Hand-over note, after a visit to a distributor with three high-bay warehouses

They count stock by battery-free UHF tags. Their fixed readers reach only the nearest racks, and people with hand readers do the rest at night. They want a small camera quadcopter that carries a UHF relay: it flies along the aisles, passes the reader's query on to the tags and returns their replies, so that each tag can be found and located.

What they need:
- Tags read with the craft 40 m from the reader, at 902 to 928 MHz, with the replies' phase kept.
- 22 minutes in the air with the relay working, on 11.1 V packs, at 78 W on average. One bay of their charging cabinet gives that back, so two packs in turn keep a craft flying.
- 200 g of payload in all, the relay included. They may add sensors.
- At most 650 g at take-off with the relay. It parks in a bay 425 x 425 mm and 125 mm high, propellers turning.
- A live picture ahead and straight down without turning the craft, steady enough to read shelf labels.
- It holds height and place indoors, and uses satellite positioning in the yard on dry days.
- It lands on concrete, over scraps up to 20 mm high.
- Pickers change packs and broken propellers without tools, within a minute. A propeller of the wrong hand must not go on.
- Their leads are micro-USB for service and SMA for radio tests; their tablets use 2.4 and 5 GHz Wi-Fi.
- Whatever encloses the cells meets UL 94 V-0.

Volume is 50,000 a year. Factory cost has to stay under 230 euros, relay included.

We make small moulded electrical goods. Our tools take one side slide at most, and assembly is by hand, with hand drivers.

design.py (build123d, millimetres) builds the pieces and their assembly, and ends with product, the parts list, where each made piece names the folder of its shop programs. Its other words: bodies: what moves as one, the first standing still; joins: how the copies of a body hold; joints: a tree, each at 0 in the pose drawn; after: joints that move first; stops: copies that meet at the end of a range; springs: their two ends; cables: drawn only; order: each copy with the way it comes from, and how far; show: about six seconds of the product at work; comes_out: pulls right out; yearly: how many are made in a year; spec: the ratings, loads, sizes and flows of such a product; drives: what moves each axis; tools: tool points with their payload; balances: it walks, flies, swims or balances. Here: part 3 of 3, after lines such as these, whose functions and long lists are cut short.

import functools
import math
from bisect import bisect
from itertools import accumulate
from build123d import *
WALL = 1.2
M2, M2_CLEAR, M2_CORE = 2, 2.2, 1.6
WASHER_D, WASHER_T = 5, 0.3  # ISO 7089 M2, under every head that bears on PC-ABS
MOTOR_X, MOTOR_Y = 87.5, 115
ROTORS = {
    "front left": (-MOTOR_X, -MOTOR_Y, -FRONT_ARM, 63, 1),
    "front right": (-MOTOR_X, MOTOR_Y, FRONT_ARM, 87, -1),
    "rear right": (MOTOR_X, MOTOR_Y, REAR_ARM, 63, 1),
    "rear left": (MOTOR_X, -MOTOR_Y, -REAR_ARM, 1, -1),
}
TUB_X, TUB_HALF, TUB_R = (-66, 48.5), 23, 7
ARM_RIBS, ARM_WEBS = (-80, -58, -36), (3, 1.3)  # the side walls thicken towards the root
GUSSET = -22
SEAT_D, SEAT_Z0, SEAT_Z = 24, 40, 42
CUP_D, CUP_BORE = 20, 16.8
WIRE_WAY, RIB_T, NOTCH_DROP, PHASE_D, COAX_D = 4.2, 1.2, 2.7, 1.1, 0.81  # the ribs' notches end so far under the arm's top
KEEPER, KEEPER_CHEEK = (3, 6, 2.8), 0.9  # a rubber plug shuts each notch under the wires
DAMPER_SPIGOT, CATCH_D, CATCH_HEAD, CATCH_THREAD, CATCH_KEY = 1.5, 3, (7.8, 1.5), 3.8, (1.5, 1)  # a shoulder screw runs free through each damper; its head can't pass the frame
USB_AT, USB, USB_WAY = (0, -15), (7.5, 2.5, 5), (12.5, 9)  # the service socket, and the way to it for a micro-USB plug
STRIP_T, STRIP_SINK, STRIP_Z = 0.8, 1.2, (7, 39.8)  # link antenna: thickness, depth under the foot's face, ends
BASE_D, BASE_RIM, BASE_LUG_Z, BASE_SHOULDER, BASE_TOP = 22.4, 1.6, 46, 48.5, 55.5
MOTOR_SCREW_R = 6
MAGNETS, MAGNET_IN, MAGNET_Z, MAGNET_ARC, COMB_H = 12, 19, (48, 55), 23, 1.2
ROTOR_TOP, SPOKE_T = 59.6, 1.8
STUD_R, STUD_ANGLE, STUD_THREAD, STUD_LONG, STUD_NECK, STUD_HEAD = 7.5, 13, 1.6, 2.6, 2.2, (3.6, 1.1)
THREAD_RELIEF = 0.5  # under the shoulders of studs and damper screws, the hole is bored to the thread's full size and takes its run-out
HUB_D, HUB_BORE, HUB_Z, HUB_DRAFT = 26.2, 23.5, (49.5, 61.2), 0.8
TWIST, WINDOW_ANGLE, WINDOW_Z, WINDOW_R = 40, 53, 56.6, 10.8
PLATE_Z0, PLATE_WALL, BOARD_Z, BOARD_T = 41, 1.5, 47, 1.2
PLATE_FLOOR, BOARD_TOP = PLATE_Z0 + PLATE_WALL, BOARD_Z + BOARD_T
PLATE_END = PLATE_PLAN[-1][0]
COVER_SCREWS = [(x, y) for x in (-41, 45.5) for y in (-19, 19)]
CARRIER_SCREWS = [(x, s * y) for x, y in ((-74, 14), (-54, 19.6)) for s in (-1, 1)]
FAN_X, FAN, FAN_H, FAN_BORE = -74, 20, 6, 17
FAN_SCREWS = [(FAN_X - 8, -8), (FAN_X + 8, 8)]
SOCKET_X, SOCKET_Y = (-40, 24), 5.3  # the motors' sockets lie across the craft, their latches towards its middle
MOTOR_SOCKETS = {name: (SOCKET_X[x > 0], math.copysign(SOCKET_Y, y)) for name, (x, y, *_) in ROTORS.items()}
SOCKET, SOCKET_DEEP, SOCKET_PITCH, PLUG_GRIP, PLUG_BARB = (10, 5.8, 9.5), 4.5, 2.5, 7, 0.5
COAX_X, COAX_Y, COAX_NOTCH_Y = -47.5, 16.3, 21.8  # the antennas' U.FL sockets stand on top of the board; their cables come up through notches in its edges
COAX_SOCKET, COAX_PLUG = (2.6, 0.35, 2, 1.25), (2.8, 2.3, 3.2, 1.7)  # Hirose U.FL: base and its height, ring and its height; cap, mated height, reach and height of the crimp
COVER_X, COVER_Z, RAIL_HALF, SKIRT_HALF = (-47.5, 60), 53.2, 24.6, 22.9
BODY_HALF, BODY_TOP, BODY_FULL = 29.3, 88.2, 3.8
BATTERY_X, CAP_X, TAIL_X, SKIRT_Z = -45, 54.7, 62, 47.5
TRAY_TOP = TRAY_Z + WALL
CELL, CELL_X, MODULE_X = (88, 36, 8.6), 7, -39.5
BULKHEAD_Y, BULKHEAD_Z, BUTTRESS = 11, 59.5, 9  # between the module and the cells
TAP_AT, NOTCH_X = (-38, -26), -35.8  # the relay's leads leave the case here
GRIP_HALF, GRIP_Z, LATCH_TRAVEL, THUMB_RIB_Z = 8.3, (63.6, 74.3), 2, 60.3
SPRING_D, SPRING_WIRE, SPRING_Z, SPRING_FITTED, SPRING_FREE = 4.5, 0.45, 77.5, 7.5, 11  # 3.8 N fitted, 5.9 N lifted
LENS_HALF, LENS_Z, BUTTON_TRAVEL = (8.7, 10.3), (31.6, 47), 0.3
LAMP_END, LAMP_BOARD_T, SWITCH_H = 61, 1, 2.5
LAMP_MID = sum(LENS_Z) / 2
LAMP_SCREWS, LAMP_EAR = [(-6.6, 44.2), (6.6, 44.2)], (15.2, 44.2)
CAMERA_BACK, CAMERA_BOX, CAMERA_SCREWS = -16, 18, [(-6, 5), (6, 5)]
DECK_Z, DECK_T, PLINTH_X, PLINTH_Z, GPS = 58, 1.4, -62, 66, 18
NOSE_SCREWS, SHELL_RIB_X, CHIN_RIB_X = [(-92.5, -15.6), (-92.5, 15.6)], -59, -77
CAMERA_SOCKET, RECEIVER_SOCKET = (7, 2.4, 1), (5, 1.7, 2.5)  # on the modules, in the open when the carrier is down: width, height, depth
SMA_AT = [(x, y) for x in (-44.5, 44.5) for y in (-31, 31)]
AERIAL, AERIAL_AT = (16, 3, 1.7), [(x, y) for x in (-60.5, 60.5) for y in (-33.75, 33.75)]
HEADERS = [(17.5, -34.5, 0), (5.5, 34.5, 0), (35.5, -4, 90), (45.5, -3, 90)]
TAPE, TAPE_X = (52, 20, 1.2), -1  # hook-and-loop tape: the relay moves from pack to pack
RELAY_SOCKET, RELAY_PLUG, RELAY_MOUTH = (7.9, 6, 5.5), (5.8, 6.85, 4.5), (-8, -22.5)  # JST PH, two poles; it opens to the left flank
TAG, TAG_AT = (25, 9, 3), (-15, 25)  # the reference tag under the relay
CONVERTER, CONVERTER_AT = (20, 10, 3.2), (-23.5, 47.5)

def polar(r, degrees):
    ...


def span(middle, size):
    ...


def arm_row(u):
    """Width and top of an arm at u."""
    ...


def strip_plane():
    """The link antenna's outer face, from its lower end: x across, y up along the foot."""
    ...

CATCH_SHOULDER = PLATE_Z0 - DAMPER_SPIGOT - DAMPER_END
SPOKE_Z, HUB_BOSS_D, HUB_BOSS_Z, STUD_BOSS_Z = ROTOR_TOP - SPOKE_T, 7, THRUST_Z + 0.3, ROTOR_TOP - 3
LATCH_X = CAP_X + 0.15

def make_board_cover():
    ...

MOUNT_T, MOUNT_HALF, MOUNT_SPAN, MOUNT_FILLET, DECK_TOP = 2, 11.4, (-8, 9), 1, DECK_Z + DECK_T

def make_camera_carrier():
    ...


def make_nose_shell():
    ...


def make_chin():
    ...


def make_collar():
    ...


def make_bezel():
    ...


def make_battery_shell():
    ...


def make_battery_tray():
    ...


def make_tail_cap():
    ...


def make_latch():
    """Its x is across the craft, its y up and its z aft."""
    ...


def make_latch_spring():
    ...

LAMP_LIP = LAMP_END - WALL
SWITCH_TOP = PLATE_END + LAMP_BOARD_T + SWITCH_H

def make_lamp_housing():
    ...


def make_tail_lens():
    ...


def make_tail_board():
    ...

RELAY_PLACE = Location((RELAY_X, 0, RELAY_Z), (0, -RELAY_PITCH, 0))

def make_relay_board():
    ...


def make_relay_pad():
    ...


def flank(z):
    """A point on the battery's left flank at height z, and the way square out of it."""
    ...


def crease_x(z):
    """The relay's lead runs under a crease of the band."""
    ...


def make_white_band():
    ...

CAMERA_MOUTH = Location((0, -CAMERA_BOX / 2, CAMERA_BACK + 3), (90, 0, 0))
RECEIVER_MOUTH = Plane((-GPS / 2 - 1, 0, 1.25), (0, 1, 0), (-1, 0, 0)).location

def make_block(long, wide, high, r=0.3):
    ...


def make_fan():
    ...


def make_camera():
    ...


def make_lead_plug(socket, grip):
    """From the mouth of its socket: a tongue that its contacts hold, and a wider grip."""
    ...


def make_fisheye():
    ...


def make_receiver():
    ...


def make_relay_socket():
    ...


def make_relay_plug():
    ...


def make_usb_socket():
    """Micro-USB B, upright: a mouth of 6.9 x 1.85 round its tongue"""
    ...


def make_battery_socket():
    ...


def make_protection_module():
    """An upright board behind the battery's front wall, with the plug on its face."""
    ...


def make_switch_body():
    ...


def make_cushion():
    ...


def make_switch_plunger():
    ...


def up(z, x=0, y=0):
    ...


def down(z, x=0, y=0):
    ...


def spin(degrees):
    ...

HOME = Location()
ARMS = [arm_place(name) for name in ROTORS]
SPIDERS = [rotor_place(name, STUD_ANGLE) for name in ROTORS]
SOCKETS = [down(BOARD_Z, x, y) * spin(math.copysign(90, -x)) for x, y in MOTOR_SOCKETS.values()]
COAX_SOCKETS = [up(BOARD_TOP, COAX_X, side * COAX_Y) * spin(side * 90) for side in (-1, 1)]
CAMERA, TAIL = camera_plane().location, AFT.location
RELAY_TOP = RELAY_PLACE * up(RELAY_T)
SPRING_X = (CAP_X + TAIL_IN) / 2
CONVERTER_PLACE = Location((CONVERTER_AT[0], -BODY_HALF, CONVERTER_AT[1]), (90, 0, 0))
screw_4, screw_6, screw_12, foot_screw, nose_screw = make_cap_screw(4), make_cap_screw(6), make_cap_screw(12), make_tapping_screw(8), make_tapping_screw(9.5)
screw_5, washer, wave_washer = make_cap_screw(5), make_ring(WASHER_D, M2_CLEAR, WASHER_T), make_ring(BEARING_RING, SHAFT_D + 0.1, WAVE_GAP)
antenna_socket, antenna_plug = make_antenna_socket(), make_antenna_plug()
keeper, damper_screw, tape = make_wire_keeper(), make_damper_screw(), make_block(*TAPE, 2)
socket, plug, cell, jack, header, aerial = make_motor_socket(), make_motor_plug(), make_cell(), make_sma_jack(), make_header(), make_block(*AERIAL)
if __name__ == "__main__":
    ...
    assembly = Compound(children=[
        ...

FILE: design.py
        down(BOARD_Z, *USB_AT) * make_usb_socket(),  # USB socket-1
        *[at * socket for at in SOCKETS],  # Motor socket
        *[at * plug for at in SOCKETS],  # Motor plug
        *[at * antenna_socket for at in COAX_SOCKETS],  # Antenna socket
        *[at * antenna_plug for at in COAX_SOCKETS],  # Antenna plug
        HOME * make_battery_socket(),  # Battery socket-1
        up(BOARD_TOP, FAN_X) * make_fan(),  # Fan-1
        *[up(BOARD_TOP + FAN_H, *p) * screw_12 for p in FAN_SCREWS],  # Fan screw
        HOME * make_board_cover(),  # Board cover-1
        HOME * make_camera_carrier(),  # Camera carrier-1
        *[up(BOARD_TOP + WALL + WASHER_T, *p) * screw_6 for p in COVER_SCREWS + CARRIER_SCREWS],  # Board screw
        *[up(BOARD_TOP + WALL, *p) * washer for p in COVER_SCREWS + CARRIER_SCREWS],  # Washer
        CAMERA * make_camera(),  # Camera-1
        CAMERA * make_fisheye(),  # Fisheye-1
        *[CAMERA * down(CAMERA_BACK - MOUNT_T - WASHER_T, *p) * screw_6 for p in CAMERA_SCREWS],  # Camera screw
        *[CAMERA * down(CAMERA_BACK - MOUNT_T, *p) * washer for p in CAMERA_SCREWS],  # Washer
        CAMERA * CAMERA_MOUTH * make_lead_plug(CAMERA_SOCKET, 1),  # Camera plug-1
        up(PLINTH_Z, PLINTH_X) * RECEIVER_MOUTH * make_lead_plug(RECEIVER_SOCKET, 2.5),  # Receiver plug-1
        up(PLINTH_Z, PLINTH_X) * make_receiver(),  # Satellite receiver-1
        HOME * make_nose_shell(),  # Nose shell-1
        HOME * make_chin(),  # Chin-1
        *[down(DECK_Z - WALL, *p) * nose_screw for p in NOSE_SCREWS],  # Nose screw
        HOME * make_collar(),  # Collar-1
        CAMERA * make_bezel(),  # Bezel-1
        TAIL * up(PLATE_END) * make_tail_board(),  # Tail board-1
        TAIL * up(PLATE_END + LAMP_BOARD_T, 0, LAMP_MID) * make_switch_body(),  # Power switch-1
        TAIL * up(PLATE_END + LAMP_BOARD_T, 0, LAMP_MID) * make_switch_plunger(),  # Switch plunger-1
        *[TAIL * up(PLATE_END + LAMP_BOARD_T, *p) * screw_4 for p in LAMP_SCREWS],  # Tail screw
        *[TAIL * up(PLATE_END + WALL + WASHER_T, side * LAMP_EAR[0], LAMP_EAR[1]) * screw_5 for side in (-1, 1)],  # Lamp screw
        *[TAIL * up(PLATE_END + WALL, side * LAMP_EAR[0], LAMP_EAR[1]) * washer for side in (-1, 1)],  # Washer
        TAIL * make_lamp_housing(),  # Lamp housing-1
        TAIL * make_tail_lens(),  # Tail lens-1

        TAIL * up(SWITCH_TOP, 0, LAMP_MID) * make_cushion(),  # Button cushion-1
        HOME * make_battery_tray(),  # Battery tray-1
        *[up(TRAY_TOP + k * CELL[2], CELL_X) * cell for k in range(3)],  # Cell
        HOME * make_protection_module(),  # Protection module-1
        HOME * make_battery_shell(),  # Battery shell-1
        TAIL * make_tail_cap(),  # Tail cap-1
        TAIL * make_latch(),  # Latch-1
        up(SPRING_Z, SPRING_X) * make_latch_spring(),  # Latch spring-1
        CONVERTER_PLACE * make_block(*CONVERTER),  # Converter-1
        HOME * make_white_band(),  # White band-1
        HOME * make_relay_pad(),  # Relay pad-1
        RELAY_PLACE * up(-2 * TAPE[2], TAPE_X) * tape,  # Loop tape-1
        RELAY_PLACE * up(-TAPE[2], TAPE_X) * tape,  # Hook tape-1
        RELAY_PLACE * make_relay_board(),  # Relay board-1
        RELAY_PLACE * up(0, *RELAY_MOUTH) * make_relay_socket(),  # Relay socket-1
        RELAY_PLACE * up(0, *RELAY_MOUTH) * make_relay_plug(),  # Relay plug-1
        RELAY_PLACE * down(0, *TAG_AT) * make_block(*TAG),  # Reference tag-1
        *[RELAY_TOP * up(0, *p) * jack for p in SMA_AT],  # SMA jack
        *[RELAY_TOP * up(0, *p) * aerial for p in AERIAL_AT],  # Ceramic antenna
        *[RELAY_TOP * up(0, x, y) * spin(turn) * header for x, y, turn in HEADERS],  # Header
    ])


# ---------------------------------------------------------------- product

def copies(name, count, group=0):
    """The names of the group-th run of count copies."""
    return [f"{name}-{group * count + k + 1}" for k in range(count)]


def point(place, *xyz):
    return [round(v, 3) for v in (place * Location(xyz)).position]


def way(place, *xyz):
    return [round(v, 5) for v in ((place * Location(xyz)).position - place.position).normalized()]


def made(folder, material, finish, **more):
    return {"folder": folder, "material": material, "finish": finish, **more}


def bought(name, material, finish, grams, **more):
    return {"bought": name, "material": material, "finish": finish, "grams": grams, **more}


def tapped(d, pitch, start, end, male=False):
    return {"male": male, "d": d, "pitch": pitch, "from": list(start), "to": list(end)}


def put(names, source=None, travel=30, **more):
    names = [names] if isinstance(names, str) else names
    return {"put": names, **({"from": list(source), "travel": travel} if source else {}), **more}


def shaft(k):
    return f"{('Short', 'Long')[k % 2]} shaft-{k // 2 + 1}"


def flux_ring(k):
    return f"{('Lipped flux', 'Flux')[k % 2]} ring-{k // 2 + 1}"


def propeller(name):
    return f"{name.capitalize()} propeller-1"


def foot(k, piece="foot"):
    return f"{('Front', 'Rear')[k // 2]} {piece}-{k % 2 + 1}"


def rotor_copies(k, name):
    return [f"Rotor top-{k + 1}", flux_ring(k), shaft(k), f"Shim-{k + 1}", f"Wave washer-{k + 1}", f"Clip-{k + 1}", propeller(name),
            *copies("Magnet", MAGNETS, k), *copies("Stud", 3, k), *copies("Bearing inner ring", 2, k)]


def rotor_joins(k, name):
    n = k + 1
    return [[f"Stator core-{n}", f"Motor base-{n}", "glue"], [flux_ring(k), f"Rotor top-{n}", "glue"], [shaft(k), f"Rotor top-{n}", "press"],
            [f"Clip-{n}", shaft(k), "snap"], [foot(k, "tip"), foot(k), "glue"], [f"Motor socket-{n}", "Main board-1", "solder"],
            [f"Motor plug-{n}", f"Motor socket-{n}", "snap"], *([c, "Cross frame-1", "press"] for c in copies("Wire keeper", len(ARM_RIBS), k)),
            [f"Damper-{n}", "Cross frame-1", "snap"], [f"Damper-{n}", "Cooling plate-1", "press"],
            *([c, f"Motor base-{n}", "press"] for c in copies("Bearing outer ring", 2, k)),
            *([c, flux_ring(k), "glue"] for c in copies("Magnet", MAGNETS, k)), *([propeller(name), c, "snap"] for c in copies("Stud", 3, k))]


UP, DOWN, AHEAD, ASTERN, LEFT = (0, 0, 1), (0, 0, -1), (-1, 0, 0), (1, 0, 0), (0, -1, 0)


def corner_steps(k, name):
    """One motor and one foot, built aside and screwed to their arm."""
    n, at = k + 1, ARMS[k]
    outer, inner = copies("Bearing outer ring", 2, k), copies("Bearing inner ring", 2, k)
    antenna = [put(f"Link antenna-{n}", way(at * strip_plane().location, 0, 1, 0), 36)] if k < 2 else []
    return [
        # Each bell is balanced to G6.3, with a dab of putty inside its rim
        {"group": f"{name} bell", "steps": [put(f"Rotor top-{n}"), put(flux_ring(k), DOWN, 10), put(copies("Magnet", MAGNETS, k), DOWN, 12), put(shaft(k), DOWN, 25), put(copies("Stud", 3, k), UP, 8)]},
        {"group": f"{name} motor", "steps": [put(f"Motor base-{n}"), put([outer[0], inner[0]], DOWN, 8), put([outer[1], inner[1]], UP, 8), put([f"Stator core-{n}", f"Winding-{n}"], UP, 15),
                                            put(f"Wave washer-{n}", UP, 5), put(f"@{name} bell", UP, 25), put(f"Shim-{n}", DOWN, 5), put(f"Clip-{n}", way(SPIDERS[k], -1, 0, 0), 15)]},
        put(f"@{name} motor", UP, 20), put(copies("Motor screw", 3, k), DOWN, 18),
        {"group": f"{name} foot", "steps": [put(foot(k)), put(foot(k, "tip"), DOWN, 8), *antenna]},
        put(f"@{name} foot", DOWN, 15), put(copies("Foot screw", 2, k), DOWN, 8.5), put(copies("Wire keeper", len(ARM_RIBS), k), DOWN, 12),
    ]


def run(body, points):
    """A cable's way through points, heading at each from the one before to the one after."""
    ahead = [(Vector(*points[min(k + 1, len(points) - 1)]) - Vector(*points[max(k - 1, 0)])).normalized() for k in range(len(points))]
    return [[body, [round(v, 2) for v in p], [round(v, 3) for v in d]] for p, d in zip(points, ahead)]


def cable(d, finish, body, points):
    return {"d": d, "finish": finish, "through": run(body, points)}


WIRE_Z, PLUG_END, LEAD_BEND, ANTENNA_FEED, JST_H = 36.2, BOARD_Z - SOCKET[2] - PLUG_GRIP, 3.7, 19, 4.3
LEAD_Z = PLUG_END - LEAD_BEND
LOOP_Y, LOOP_R, LOOP_TURN = 16, 4.7, 117  # under the floor a motor's lead lies in a service loop, some 5 mm longer than its plug needs to come right out of the bay


def along_arm(k, across, drop=0):
    """From beside the tub up into an arm's channel, between its ribs and their keepers, into the cup; the leads are laid in from below, plugs and all."""
    root_u = -(MOTOR_Y - TUB_HALF - 3.5) / abs(math.sin(math.radians(list(ROTORS.values())[k][2])))
    ribs = [(u + edge, arm_row(u)[1] - NOTCH_DROP - PHASE_D / 2) for u in ARM_RIBS for edge in span(0, KEEPER[0] + 1)]
    stations = [(root_u, LEAD_Z + 1.7), (ARM_RIBS[0] - 9, 33.7), (ARM_RIBS[0] - 4.5, ribs[0][1] - 0.4), *ribs, (ARM_RIBS[-1] + 5, ribs[-1][1] - 0.1), (GUSSET + 2, 39.5), (-CUP_D / 2 - 1, WIRE_Z + 0.6), (-MOTOR_SCREW_R, WIRE_Z + 0.6)]
    return [point(ARMS[k], u, across, z - drop) for u, z in stations]


def motor_wires(k, name):
    (x, y), side, out = MOTOR_SOCKETS[name], math.copysign(1, ROTORS[name][1]), math.copysign(1, ROTORS[name][0])
    for phase in (-1, 0, 1):
        shift, pin = phase * (PHASE_D + 0.05), SOCKET_Y + SOCKET_PITCH * phase
        start = [(0.3 + u, pin + v, LEAD_Z + LEAD_BEND - drop) for reach, drop in (polar(LEAD_BEND, a) for a in (0, 30, 60, 90)) for u, v in [polar(LEAD_BEND - reach, LOOP_TURN)]]
        loop = [(u, LOOP_Y + v, LEAD_Z) for u, v in (polar(LOOP_R - shift, 90 + LOOP_TURN * step / 3) for step in (3, 2, 1, 0))]
        loop += [(5.8 + u, LOOP_Y + LOOP_R + 7 + v, LEAD_Z + rise) for a, rise in ((-90, 0), (-56, 0.3)) for u, v in [polar(7 + shift, a)]]
        across = -side * out * shift
        end = [point(ARMS[k], u, across, z) for u, z in ((1, WIRE_Z), (8.5, WIRE_Z), (12, 38.3), (12.7, 42), (11, 45), (7.4, BASE_SHOULDER - 1.6))]
        yield cable(PHASE_D, "black rubber", "airframe", [(x + out * u, side * v, z) for u, v, z in start + loop] + along_arm(k, across) + end)


def antenna_coax(k, name):
    """Over the board's edge into the plate's tray, down through the front bay, and under the motor's wires along the arm."""
    side, top = math.copysign(1, ROTORS[name][1]), BOARD_TOP + COAX_PLUG[3]
    start = [(0, COAX_Y + COAX_PLUG[2], top), (0, 21.6, top - 0.6), (0, 22.8, top - 2.9), (0.2, 21.9, 44.6), (0.6, 19.4, 43.6), (1.3, 16.8, 43.6), (2.2, 14.2, 43.6), (2.8, 11.9, 42.6), (3, 10.9, 40.1),
             (3, 11, 35), (3, 11.1, 29.6), (2.8, 12, 27.2), (2, 14.4, 25.9), (0.3, 18.2, 25.7), (-2.8, 22.3, 25.8)]
    end = [point(ARMS[k], 1, 0, 34), point(ARMS[k], 5, 0, 30), point(ARMS[k] * strip_plane().location, 0, ANTENNA_FEED, -STRIP_T - 1.3)]
    return cable(COAX_D, "grey rubber", "airframe", [(COAX_X + u, side * v, z) for u, v, z in start] + along_arm(k, 0, 1) + end)


FAN_PLUG, GPS_PLUG, CAMERA_PLUG, TAIL_PLUG = (-62, -14), (-61.5, 14), (-81.5, 13.5), (45.5, 0)  # sockets on the main board
CELL_TAB_X = CELL_X - CELL[0] / 2


def relay_leads(pole):
    """One pole from the battery's tap to the converter, and one from there under the band's crease to the relay."""
    x, shift = TAP_AT[0] + 1.2 + pole * 0.6, pole * 0.5
    finish = "red rubber" if pole > 0 else "black rubber"
    yield cable(0.9, finish, "battery", [(MODULE_X - 1.5, -20, 64 + shift * 2), (MODULE_X - 1.5, -24 + shift, 61.5), (MODULE_X - 0.5 + shift, -25.5, BULKHEAD_Z - 1.8), (x, TAP_AT[1] - 0.6, TRAY_TOP), (x, TAP_AT[1] - 0.8, SKIRT_Z + 3.5),
                                         (NOTCH_X + shift, -BODY_HALF + 0.5, SKIRT_Z + 1.7), (NOTCH_X + 0.8, -BODY_HALF - 1, SKIRT_Z + 0.5 + shift * 2),
                                         (CONVERTER_AT[0] - CONVERTER[0] / 2, -BODY_HALF - 1.4, SKIRT_Z + shift * 2)])
    under_band = [tuple(flank(z)[0] + flank(z)[1] * 0.55 + Vector(crease_x(z) + shift, 0, 0)) for z in (58, 66, 73, 79, 83, 85.7)]
    yield cable(0.9, finish, "battery", [(crease_x(52) + shift, -BODY_HALF - 1.2, CONVERTER_AT[1] + CONVERTER[1] / 2), *under_band,
                                         (crease_x(87) + shift, -16.5, 88.2), (crease_x(87) + shift, -14.5, 91), *(point(RELAY_PLACE, RELAY_MOUTH[0] + u, RELAY_MOUTH[1] + v, -RELAY_SOCKET[2] / 2 + w)
                                         for u, v, w in ((-11, 3, 1 + shift), (-8.5, -4, shift), (-4, -7.5, shift), (pole, -5, 0), (pole, -2.5, 0)))])


BLACK, RED = "#18181a plastic", "#d81e2c plastic"
ROTOR_SPEED = 12000 * 6  # degrees a second
STATOR = "frameless outrunner stator 18.5 x 6, 9 teeth, wound for 1280 rpm/V, 11.1 V 5.4 A"
FISHEYE = "camera module 14 Mpx with 180 degree fisheye lens, four MIPI lanes, 3.3 V 0.5 W"
SWITCH = "tactile switch 5.2 x 5.2 x 2.5, 5 N, 12 V 50 mA"
HOOK_AND_LOOP = "self-adhesive hook-and-loop tape 52 x 20, 2.4 thick when shut"
LATCH_AT, BUTTON_AT = [LATCH_X, 0, GRIP_Z[0]], [LAMP_LIP, 0, LAMP_MID]

product = {
    "name": "Warehouse RFID inventory quadcopter",
    "yearly": 50000,
    "pieces": {
        "Cross frame": made("cross_frame", "PA6-GF30", BLACK),
        "Frame lid": made("frame_lid", "PA6-GF30", BLACK),
        "Wire keeper": made("wire_keeper", "rubber NR", "black rubber"),
        "Front foot": made("front_foot", "PA6-GF30", BLACK),
        "Rear foot": made("rear_foot", "PA6-GF30", BLACK),
        "Front tip": made("front_tip", "rubber NR", "black rubber"),
        "Rear tip": made("rear_tip", "rubber NR", "black rubber"),
        "Link antenna": made("link_antenna", "FR4", BLACK),
        "Motor base": made("motor_base", "aluminium A380", "black paint", threads=[tapped(M2, 0.4, (*polar(MOTOR_SCREW_R, 60 + 120 * k), SEAT_Z), (*polar(MOTOR_SCREW_R, 60 + 120 * k), BASE_LUG_Z)) for k in range(3)]),
        "Rotor top": made("rotor_top", "aluminium A380", "black paint", threads=[tapped(STUD_THREAD, 0.35, (*polar(STUD_R, 120 * k), ROTOR_TOP - THREAD_RELIEF), (*polar(STUD_R, 120 * k), STUD_BOSS_Z)) for k in range(3)]),
        "Flux ring": made("flux_ring", "mild steel S235", "blackened steel"),
        "Lipped flux ring": made("lipped_flux_ring", "mild steel S235", "blackened steel"),
        "Short shaft": made("short_shaft", "stainless steel 420", "stainless steel"),
        "Long shaft": made("long_shaft", "stainless steel 420", "stainless steel"),
        "Stud": made("stud", "cold-heading steel C10C", "blackened steel", threads=[tapped(STUD_THREAD, 0.35, (0, 0, 0), (0, 0, -STUD_LONG), True)]),
        "Front left propeller": made("anticlockwise_propeller", "PA6", RED),
        "Front right propeller": made("clockwise_propeller", "PA6", RED),
        "Rear right propeller": made("anticlockwise_propeller", "PA6", "#26262a plastic"),
        "Rear left propeller": made("clockwise_propeller", "PA6", "#26262a plastic"),
        "Damper": made("damper", "rubber NR", "black rubber"),
        "Damper screw": made("damper_screw", "cold-heading steel C10C", "blackened steel", threads=[tapped(M2, 0.4, (0, 0, -CATCH_SHOULDER), (0, 0, -CATCH_SHOULDER - CATCH_THREAD), True)]),
        "Cooling plate": made("cooling_plate", "aluminium A380", "dark grey paint"),
        "Main board": made("main_board", "FR4", "#1c5a32 plastic"),
        "Board cover": made("board_cover", "PC-ABS V0", BLACK),
        "Camera carrier": made("camera_carrier", "PC-ABS", BLACK),
        "Nose shell": made("nose_shell", "PC-ABS", RED),
        "Chin": made("chin", "PC-ABS", BLACK),
        "Collar": made("collar", "PC-ABS", BLACK),
        "Bezel": made("bezel", "PC-ABS", BLACK),
        "Tail board": made("tail_board", "FR4", "white plastic"),
        "Lamp housing": made("lamp_housing", "PC-ABS", BLACK),
        "Tail lens": made("tail_lens", "PC", "#ff4a40 plastic"),
        "Battery tray": made("battery_tray", "PC-ABS V0", BLACK),
        "Battery shell": made("battery_shell", "PC-ABS V0", BLACK),
        "Tail cap": made("tail_cap", "PC-ABS V0", BLACK),
        "Latch": made("latch", "acetal (POM)", BLACK),
        "Latch spring": made("latch_spring", "stainless steel 304", "stainless steel"),
        "White band": made("white_band", "PVC", "#dcdee0 plastic"),
        "Relay pad": made("relay_pad", "foam", "dark grey plastic"),
        "Relay board": made("relay_board", "FR4", "#b9785a plastic"),
        # The M2 screws and the studs lock by a dry nylon patch; no liquid locker comes near PC-ABS. Those that clamp it carry a captive washer and take 0.08 N m: 200 N, 13 MPa
        "Foot screw": {"bought": "TAPPING 2.2x8", "finish": "blackened steel"},
        "Nose screw": {"bought": "TAPPING 2.2x9.5", "finish": "blackened steel"},
        **{name: {"bought": f"ISO4762 M2x{length}", "finish": "blackened steel"} for name, length in (("Motor screw", 6), ("Board screw", 6), ("Camera screw", 6), ("Fan screw", 12), ("Tail screw", 4), ("Lamp screw", 5))},
        "Washer": {"bought": "ISO7089 M2", "finish": "blackened steel"},
        "Bearing outer ring": {"bought": "BEARING 683"},
        "Bearing inner ring": {"bought": "BEARING 683"},
        "Clip": {"bought": "DIN6799 2.3"},
        "Shim": bought("shim washer 3 x 4.2 x 0.3", "stainless steel 304", "stainless steel", 0.02),
        "Wave washer": bought("crest-to-crest wave washer 3.1 x 4.3, 3 turns of 0.09 strip with 2.5 waves, 0.9 free, 3 N at 0.5", "stainless spring steel 301", "stainless steel", 0.01),
        "Stator core": bought(STATOR, "electrical steel M270-35A", "#3d5c48 paint", 4.8),
        "Winding": bought(STATOR, "copper", "copper", 3),
        "Magnet": bought("NdFeB arc magnet N48H, 23 degrees, 7 x 1", "NdFeB", "nickel", 0.21),
        "Thermal pad": bought("soft thermal pad 14 x 14 x 1.5, 3 W/mK, self-adhesive", "silicone", "#8fa3b8 plastic", 0.8),
        "Processor": bought("dual-core video processor with stacked memory, BGA 15 x 15, 1.1 V 3.4 W", "epoxy", BLACK, 0.8),
        "Sonar": bought("ultrasonic transducer 16 x 12, 40 kHz", "aluminium", "aluminium", 2),
        "Floor camera": bought("VGA camera module 8.5 x 8.5 x 11, 3.3 V 0.1 W", "PC", BLACK, 1),
        "USB socket": bought("micro-USB B socket, upright", "stainless steel 304", "stainless steel", 0.3),
        "Motor socket": bought("keyed socket with latch lug, 3 poles at 2.5 mm, 7 A", "PA6", "white plastic", 0.4),
        "Motor plug": bought("keyed latching plug, 3 poles at 2.5 mm, 7 A", "PA6", "white plastic", 0.5),
        "Antenna socket": bought("U.FL socket, upright, 50 ohm", "brass", "gold", 0.02),
        "Antenna plug": bought("U.FL plug, crimped on 0.81 mm coax", "brass", "gold", 0.05),
        "Camera plug": bought("mezzanine plug, 20 ways at 0.5 mm, at each end of the camera's flat cable", "PBT-GF30", BLACK, 0.1),
        "Receiver plug": bought("keyed plug, 4 poles at 1 mm, at each end of the receiver's ribbon", "PA6", "white plastic", 0.1),
        "Relay socket": bought("JST PH socket, 2 poles, side entry, 2 A", "PA6", "white plastic", 0.3),
        "Relay plug": bought("JST PH plug, 2 poles, 2 A", "PA6", "white plastic", 0.1),
        "Hook tape": bought(HOOK_AND_LOOP, "PA6", BLACK, 0.5),
        "Loop tape": bought(HOOK_AND_LOOP, "PA6", BLACK, 0.5),
        "Battery socket": bought("blade socket for battery packs, 4 poles, right-angle, 30 A", "PA6", BLACK, 3),
        "Fan": bought("fan 20 x 20 x 6, 5 V 0.4 W", "PBT-GF30", BLACK, 2.5),
        "Camera": bought(FISHEYE, "aluminium", "black paint", 14, threads=[tapped(M2, 0.4, (*p, CAMERA_BACK), (*p, CAMERA_BACK + 5)) for p in CAMERA_SCREWS]),
        "Fisheye": bought(FISHEYE, "glass", "clear", 1.2),
        "Satellite receiver": bought("GNSS receiver module with 18 mm ceramic patch, 3.3 V 0.1 W", "ceramic", "#c9b79c plastic", 8),
        "Power switch": bought(SWITCH, "PA6", "stainless steel", 0.1),
        "Switch plunger": bought(SWITCH, "PA6", BLACK, 0.02),
        "Button cushion": bought("self-adhesive dense urethane foam dot 2.5 x 1.5", "foam", "white plastic", 0.01),
        "Cell": bought("lithium polymer pouch cell 3.7 V 2700 mAh 21.6 A, 88 x 36 x 8.6", "aluminium laminate", "aluminium", 52),
        "Protection module": bought("3S battery protection module 25 A with thermistor, balancer, blade plug and a fused 2 A tap that its data contact switches on", "FR4", BLACK, 7),
        "Converter": bought("step-down converter module 12 V to 5.5 V 2 A, sleeved", "FR4", BLACK, 2),
        "Reference tag": bought("passive UHF RFID tag for metal, 25 x 9 x 3, self-adhesive", "ceramic", BLACK, 2.5),
        "SMA jack": bought("SMA jack, upright, 50 ohm", "brass", "gold", 1.5),
        "Ceramic antenna": bought("ceramic chip antenna 902 to 928 MHz, 16 x 3 x 1.7", "ceramic", "#efe6cf plastic", 0.3),
        "Header": bought("socket header, 4 ways at 2.54 mm", "PBT-GF30", BLACK, 0.35),
    },
    "bodies": {
        "airframe": ["Cross frame-1"],
        **{f"{name} rotor": rotor_copies(k, name) for k, name in enumerate(ROTORS)},
        "battery": ["Battery tray-1", "Battery shell-1", "Tail cap-1", "Latch spring-1", "Protection module-1", "Converter-1", "White band-1", "Relay pad-1", "Relay board-1", "Reference tag-1",
                    "Hook tape-1", "Loop tape-1", "Relay socket-1", "Relay plug-1", *copies("Cell", 3), *copies("SMA jack", 4), *copies("Ceramic antenna", 4), *copies("Header", 4)],
        "latch": ["Latch-1"],
        "button": ["Tail lens-1", "Button cushion-1", "Switch plunger-1"],  # the lens goes 0.5 further while its cushion gives
    },
    "joins": [
        *(join for k, name in enumerate(ROTORS) for join in rotor_joins(k, name)),
        *([c, "Main board-1", "solder"] for c in ("Processor-1", "Sonar-1", "Floor camera-1", "USB socket-1", "Battery socket-1", *copies("Antenna socket", 2))),
        *([c, "Relay board-1", "solder"] for piece in ("SMA jack", "Ceramic antenna", "Header") for c in copies(piece, 4)),
        ["Power switch-1", "Tail board-1", "solder"], ["Thermal pad-1", "Cooling plate-1", "glue"], ["Satellite receiver-1", "Camera carrier-1", "glue"],
        ["Fisheye-1", "Camera-1", "glue"],  # as the camera is sold
        ["Collar-1", "Nose shell-1", "glue"], ["Bezel-1", "Chin-1", "glue"],
        ["Cell-1", "Battery tray-1", "glue"], ["Cell-2", "Cell-1", "glue"], ["Cell-3", "Cell-2", "glue"], ["Protection module-1", "Battery tray-1", "glue"],
        ["Frame lid-1", "Cross frame-1", "weld"], ["Battery shell-1", "Battery tray-1", "weld"], ["Tail cap-1", "Battery shell-1", "weld"],
        ["Converter-1", "Battery shell-1", "glue"], ["White band-1", "Battery shell-1", "glue"], ["Relay pad-1", "Battery shell-1", "glue"], ["Loop tape-1", "Relay pad-1", "glue"],
        ["Hook tape-1", "Relay board-1", "glue"], ["Relay socket-1", "Relay board-1", "solder"],
        ["Relay plug-1", "Relay socket-1", "press"], ["Camera plug-1", "Camera-1", "press"], ["Receiver plug-1", "Satellite receiver-1", "press"],  # held by their contacts
        *([f"Antenna plug-{n}", f"Antenna socket-{n}", "press"] for n in (1, 2)),
        ["Reference tag-1", "Relay board-1", "glue"], ["Button cushion-1", "Tail lens-1", "glue"],
    ],
    "joints": [
        *({"name": name, "type": "hinge", "on": "airframe", "moves": f"{name} rotor", "at": [x, y, BASE_SHOULDER], "axis": [0, 0, sense]} for name, (x, y, _, _, sense) in ROTORS.items()),
        {"name": "latch", "type": "slide", "on": "battery", "moves": "latch", "at": LATCH_AT, "axis": UP, "range": [0, LATCH_TRAVEL]},
        {"name": "battery", "type": "slide", "on": "airframe", "moves": "battery", "at": [0, 0, COVER_Z], "axis": ASTERN, "range": [0, 100], "comes_out": True, "after": {"latch": LATCH_TRAVEL}},
        {"name": "button", "type": "slide", "on": "airframe", "moves": "button", "at": BUTTON_AT, "axis": AHEAD, "range": [0, BUTTON_TRAVEL]},
    ],
    "stops": [
        {"joint": "latch", "at": 0, "between": ["Latch-1", "Tail cap-1"]}, {"joint": "latch", "at": LATCH_TRAVEL, "between": ["Latch-1", "Tail cap-1"]},
        {"joint": "battery", "at": 0, "between": ["Battery tray-1", "Board cover-1"]},
        {"joint": "button", "at": 0, "between": ["Tail lens-1", "Lamp housing-1"]}, {"joint": "button", "at": BUTTON_TRAVEL, "between": ["Switch plunger-1", "Power switch-1"]},
    ],
    "springs": [{"copy": "Latch spring-1", "from": ["latch", [SPRING_X, 0, SPRING_Z]], "to": ["battery", [SPRING_X, 0, SPRING_Z + SPRING_FITTED]]}],
    # Direct drive at 7.5 mN m/A: 3 A lasting; each driver chops at 5.4 A, read on a shunt. Hover with the relay takes 20.6 mN m in front, with the whole 200 g 25.9
    "drives": [{"joint": name, "by": [f"Stator core-{k + 1}", flux_ring(k)], "rated": 0.022, "peak": 0.04, "speed": ROTOR_SPEED, "brake": False} for k, name in enumerate(ROTORS)],
    "tools": [{"on": "Relay board-1", "at": point(RELAY_TOP, 0, 0, 0), "payload_kg": 0.2}],  # the craft's ceiling; the relay with its fittings takes 47 g of it
    "balances": True,
    # Rails: 11.1 V (12.6 V full) 21.6 A from the cells through the pack's 25 A protection module and its plug to the main board;
    #   from there to the four bridges and their drivers through a master switch that is open unless the processor has armed it; the processor holds their sum to 20 A;
    #   behind a 2 A fuse and the soft switch, 5 V 2 A, 3.3 V 2 A and 1.1 V 4 A from the main board's step-down converters;
    #   5.5 V 1.05 A from the converter on the pack's fused tap, which is live only while the craft's 3.3 V stands on the pack's data contact.
    # Motors: six MOSFETs, a shunt and a driver each on the main board (5.4 A peak), three 1.1 mm wires from a latching plug under the floor and along the arm; back EMF, no encoder or brake.
    # Link antennas: the radio's two U.FL sockets on top of the board, 0.81 mm coax along the front arms. Fan: 5 V, two leads. Camera: a flat cable. Satellite receiver: a four-way ribbon.
    # Sonar, floor camera, inertial unit, barometer, compass and USB socket sit on the main board.
    # Tail button and lamps: a four-way flat cable at 0.5 pitch to the main board; a press works the soft switch and opens the master switch, which stays open.
    # Relay: two leads from the tap to the converter, two from there to a plug under the relay board, with its own fuse and switch.
    "cables": [
        *(wire for k, name in enumerate(ROTORS) for wire in motor_wires(k, name)),
        *(antenna_coax(k, name) for k, name in enumerate(list(ROTORS)[:2])),
        *(lead for pole in (1, -1) for lead in relay_leads(pole)),
        *(cable(0.6, finish, "airframe", [(FAN_X + FAN / 2, -4 + y, BOARD_TOP + 4), (FAN_X + FAN / 2 + 0.7, -7 + y, BOARD_TOP + 5), (FAN_PLUG[0] - 1.2, -11.5 + y, BOARD_TOP + 5), (FAN_PLUG[0], FAN_PLUG[1] + y, BOARD_TOP + JST_H)])
          for finish, y in (("red rubber", 0.35), ("black rubber", -0.35))),
        cable(0.3, "#c98a2b plastic", "airframe", [point(CAMERA * CAMERA_MOUTH, 0, -CAMERA_SOCKET[1] / 2, 0.8), (-92, 0, 42), (-90.5, 0, 37), (-88.7, 0, 42), (-89, 2, 48.5), (-87, 9, 51), (*CAMERA_PLUG, BOARD_TOP + 1.5)]),
        cable(0.3, "#c98a2b plastic", "airframe", [point(up(PLINTH_Z, PLINTH_X) * RECEIVER_MOUTH, 0, 0, 2.5), (-83, 0, PLINTH_Z + 1), (-85, 0, PLINTH_Z - 2.5), (-81, 0, DECK_TOP), (-77.5, 1, DECK_Z - 1), (-70, 4, DECK_Z - 1), (-66, 11.5, DECK_Z - 1), (*GPS_PLUG, BOARD_TOP + JST_H)]),
        cable(0.3, "#c98a2b plastic", "airframe", [(TAIL_PLUG[0] + 2.5, 0, BOARD_TOP + 1.6), (PLATE_END, 0, BOARD_TOP + 1.9), (PLATE_END + 2, 0, LENS_Z[1] + 1.5), (PLATE_END + LAMP_BOARD_T + 0.8, 0, LENS_Z[1] - 1.5)]),
        *(cable(2.4, finish, "battery", [(CELL_TAB_X, y, TRAY_TOP + (k + 0.5) * CELL[2]), (MODULE_X, y, min(TRAY_TOP + (k + 0.5) * CELL[2], TRAY_TOP + 21))])
          for k in range(3) for finish, y in (("red rubber", 8), ("black rubber", -8))),
    ],
    "order": [
        {"group": "tail cap", "steps": [put("Tail cap-1"), put("Latch-1", AHEAD, 12), put("Latch spring-1", AHEAD, 10)]},
        {"group": "relay", "steps": [put("Relay board-1"), put([*copies("SMA jack", 4), *copies("Ceramic antenna", 4), *copies("Header", 4)], way(RELAY_PLACE, 0, 0, 1), 10),
                                     put(["Reference tag-1", "Relay socket-1", "Hook tape-1"], way(RELAY_PLACE, 0, 0, -1), 8)]},
        {"group": "battery", "steps": [put("Battery tray-1"), *(put(c, UP, 15) for c in copies("Cell", 3)), put("Protection module-1", UP, 30), put("Battery shell-1", UP, 45), put("@tail cap", ASTERN, 10),
                                       put("Converter-1", LEFT, 10), put("White band-1", LEFT, 25), put("Relay pad-1", UP, 10), put("Loop tape-1", UP, 5), put("@relay", UP, 10), put("Relay plug-1", LEFT, 20)]},
        {"group": "airframe", "steps": [
            put("Cross frame-1"), put("Frame lid-1", UP, 10),
            *(step for k, name in enumerate(ROTORS) for step in corner_steps(k, name)),
            put(copies("Damper", 4), UP, 20),  # one at a time, by a rod on the step in its bore
            {"group": "tail board", "steps": [put("Tail board-1"), put(["Power switch-1", "Switch plunger-1"], ASTERN, 6)]},
            {"group": "lamp", "steps": [put("Lamp housing-1"), put("Tail lens-1", AHEAD, 12), put("Button cushion-1", AHEAD, 8)]},
            {"group": "plate", "steps": [put("Cooling plate-1"), put("@tail board", ASTERN, 8), put(copies("Tail screw", 2), ASTERN, 8), put("@lamp", ASTERN, 12), put(copies("Washer", 2, 5), ASTERN, 12), put(copies("Lamp screw", 2), ASTERN, 12), put("Thermal pad-1", UP, 8)]},
            put("@plate", UP, 20), put(copies("Damper screw", 4), DOWN, 22),
            {"group": "main board", "steps": [put("Main board-1"), put(["Processor-1", "Sonar-1", "Floor camera-1", "USB socket-1", *copies("Motor socket", 4)], DOWN, 10), put(["Battery socket-1", *copies("Antenna socket", 2)], UP, 10)]},
            # The antennas' cables are led up through the front bay and laid over the plate's rim before the board goes down; the motors' plugs go in from below, on their leads
            put("@main board", UP, 25), put(copies("Antenna plug", 2), UP, 10), put(copies("Motor plug", 4), DOWN, 20), put("Fan-1", UP, 20), put(copies("Fan screw", 2), UP, 20),
            put("Board cover-1", UP, 20), put(copies("Washer", 4), UP, 10), put(copies("Board screw", 4), UP, 15),
            {"group": "camera", "steps": [put("Camera carrier-1"), put(["Camera-1", "Fisheye-1"], way(CAMERA, 0, 0, 1), 15), put(copies("Washer", 2, 4), way(CAMERA, 0, 0, -1), 5), put(copies("Camera screw", 2), way(CAMERA, 0, 0, -1), 8), put("Satellite receiver-1", UP, 10)]},
            # Both leads are plugged into the open board first; their other ends are plugged in once the carrier is down
            put("@camera", UP, 25), put(copies("Washer", 4, 1), UP, 20), put(copies("Board screw", 4, 1), UP, 28),
            put("Camera plug-1", way(CAMERA * CAMERA_MOUTH, 0, 0, 1), 15), put("Receiver plug-1", AHEAD, 10),
            {"group": "chin", "steps": [put("Chin-1"), put("Bezel-1", way(CAMERA, 0, 0, 1), 8)]}, put("@chin", way(CAMERA, 0, 0, 1), 55),
            {"group": "nose", "steps": [put("Nose shell-1"), put("Collar-1", UP, 50)]}, put("@nose", UP, 50), put(copies("Nose screw", 2), DOWN, 40),
        ]},
        put("@battery"), put("@airframe", AHEAD, 125, aside={"Latch-1": [0, 0, LATCH_TRAVEL]}),  # the two slide together; the sprung bolt rides up
        *(put(propeller(name), UP, 15, turn={"at": [x, y, HUB_Z[1]], "axis": UP, "angle": sense * TWIST}) for name, (x, y, _, _, sense) in ROTORS.items()),
    ],
    "show": [
        {"move": {"button": BUTTON_TRAVEL}, "seconds": 0.3},
        {"move": {"button": 0}, "light": True, "seconds": 0.3},
        {"move": {name: 540 for name in ROTORS}, "light": True, "seconds": 1.5},
        {"move": {name: 4320 for name in ROTORS}, "light": True, "seconds": 4, "steady": True},
    ],
    "spec": {"grams": 592, "volts": 11.1, "watts": 84, "run_hours": 0.35},
}
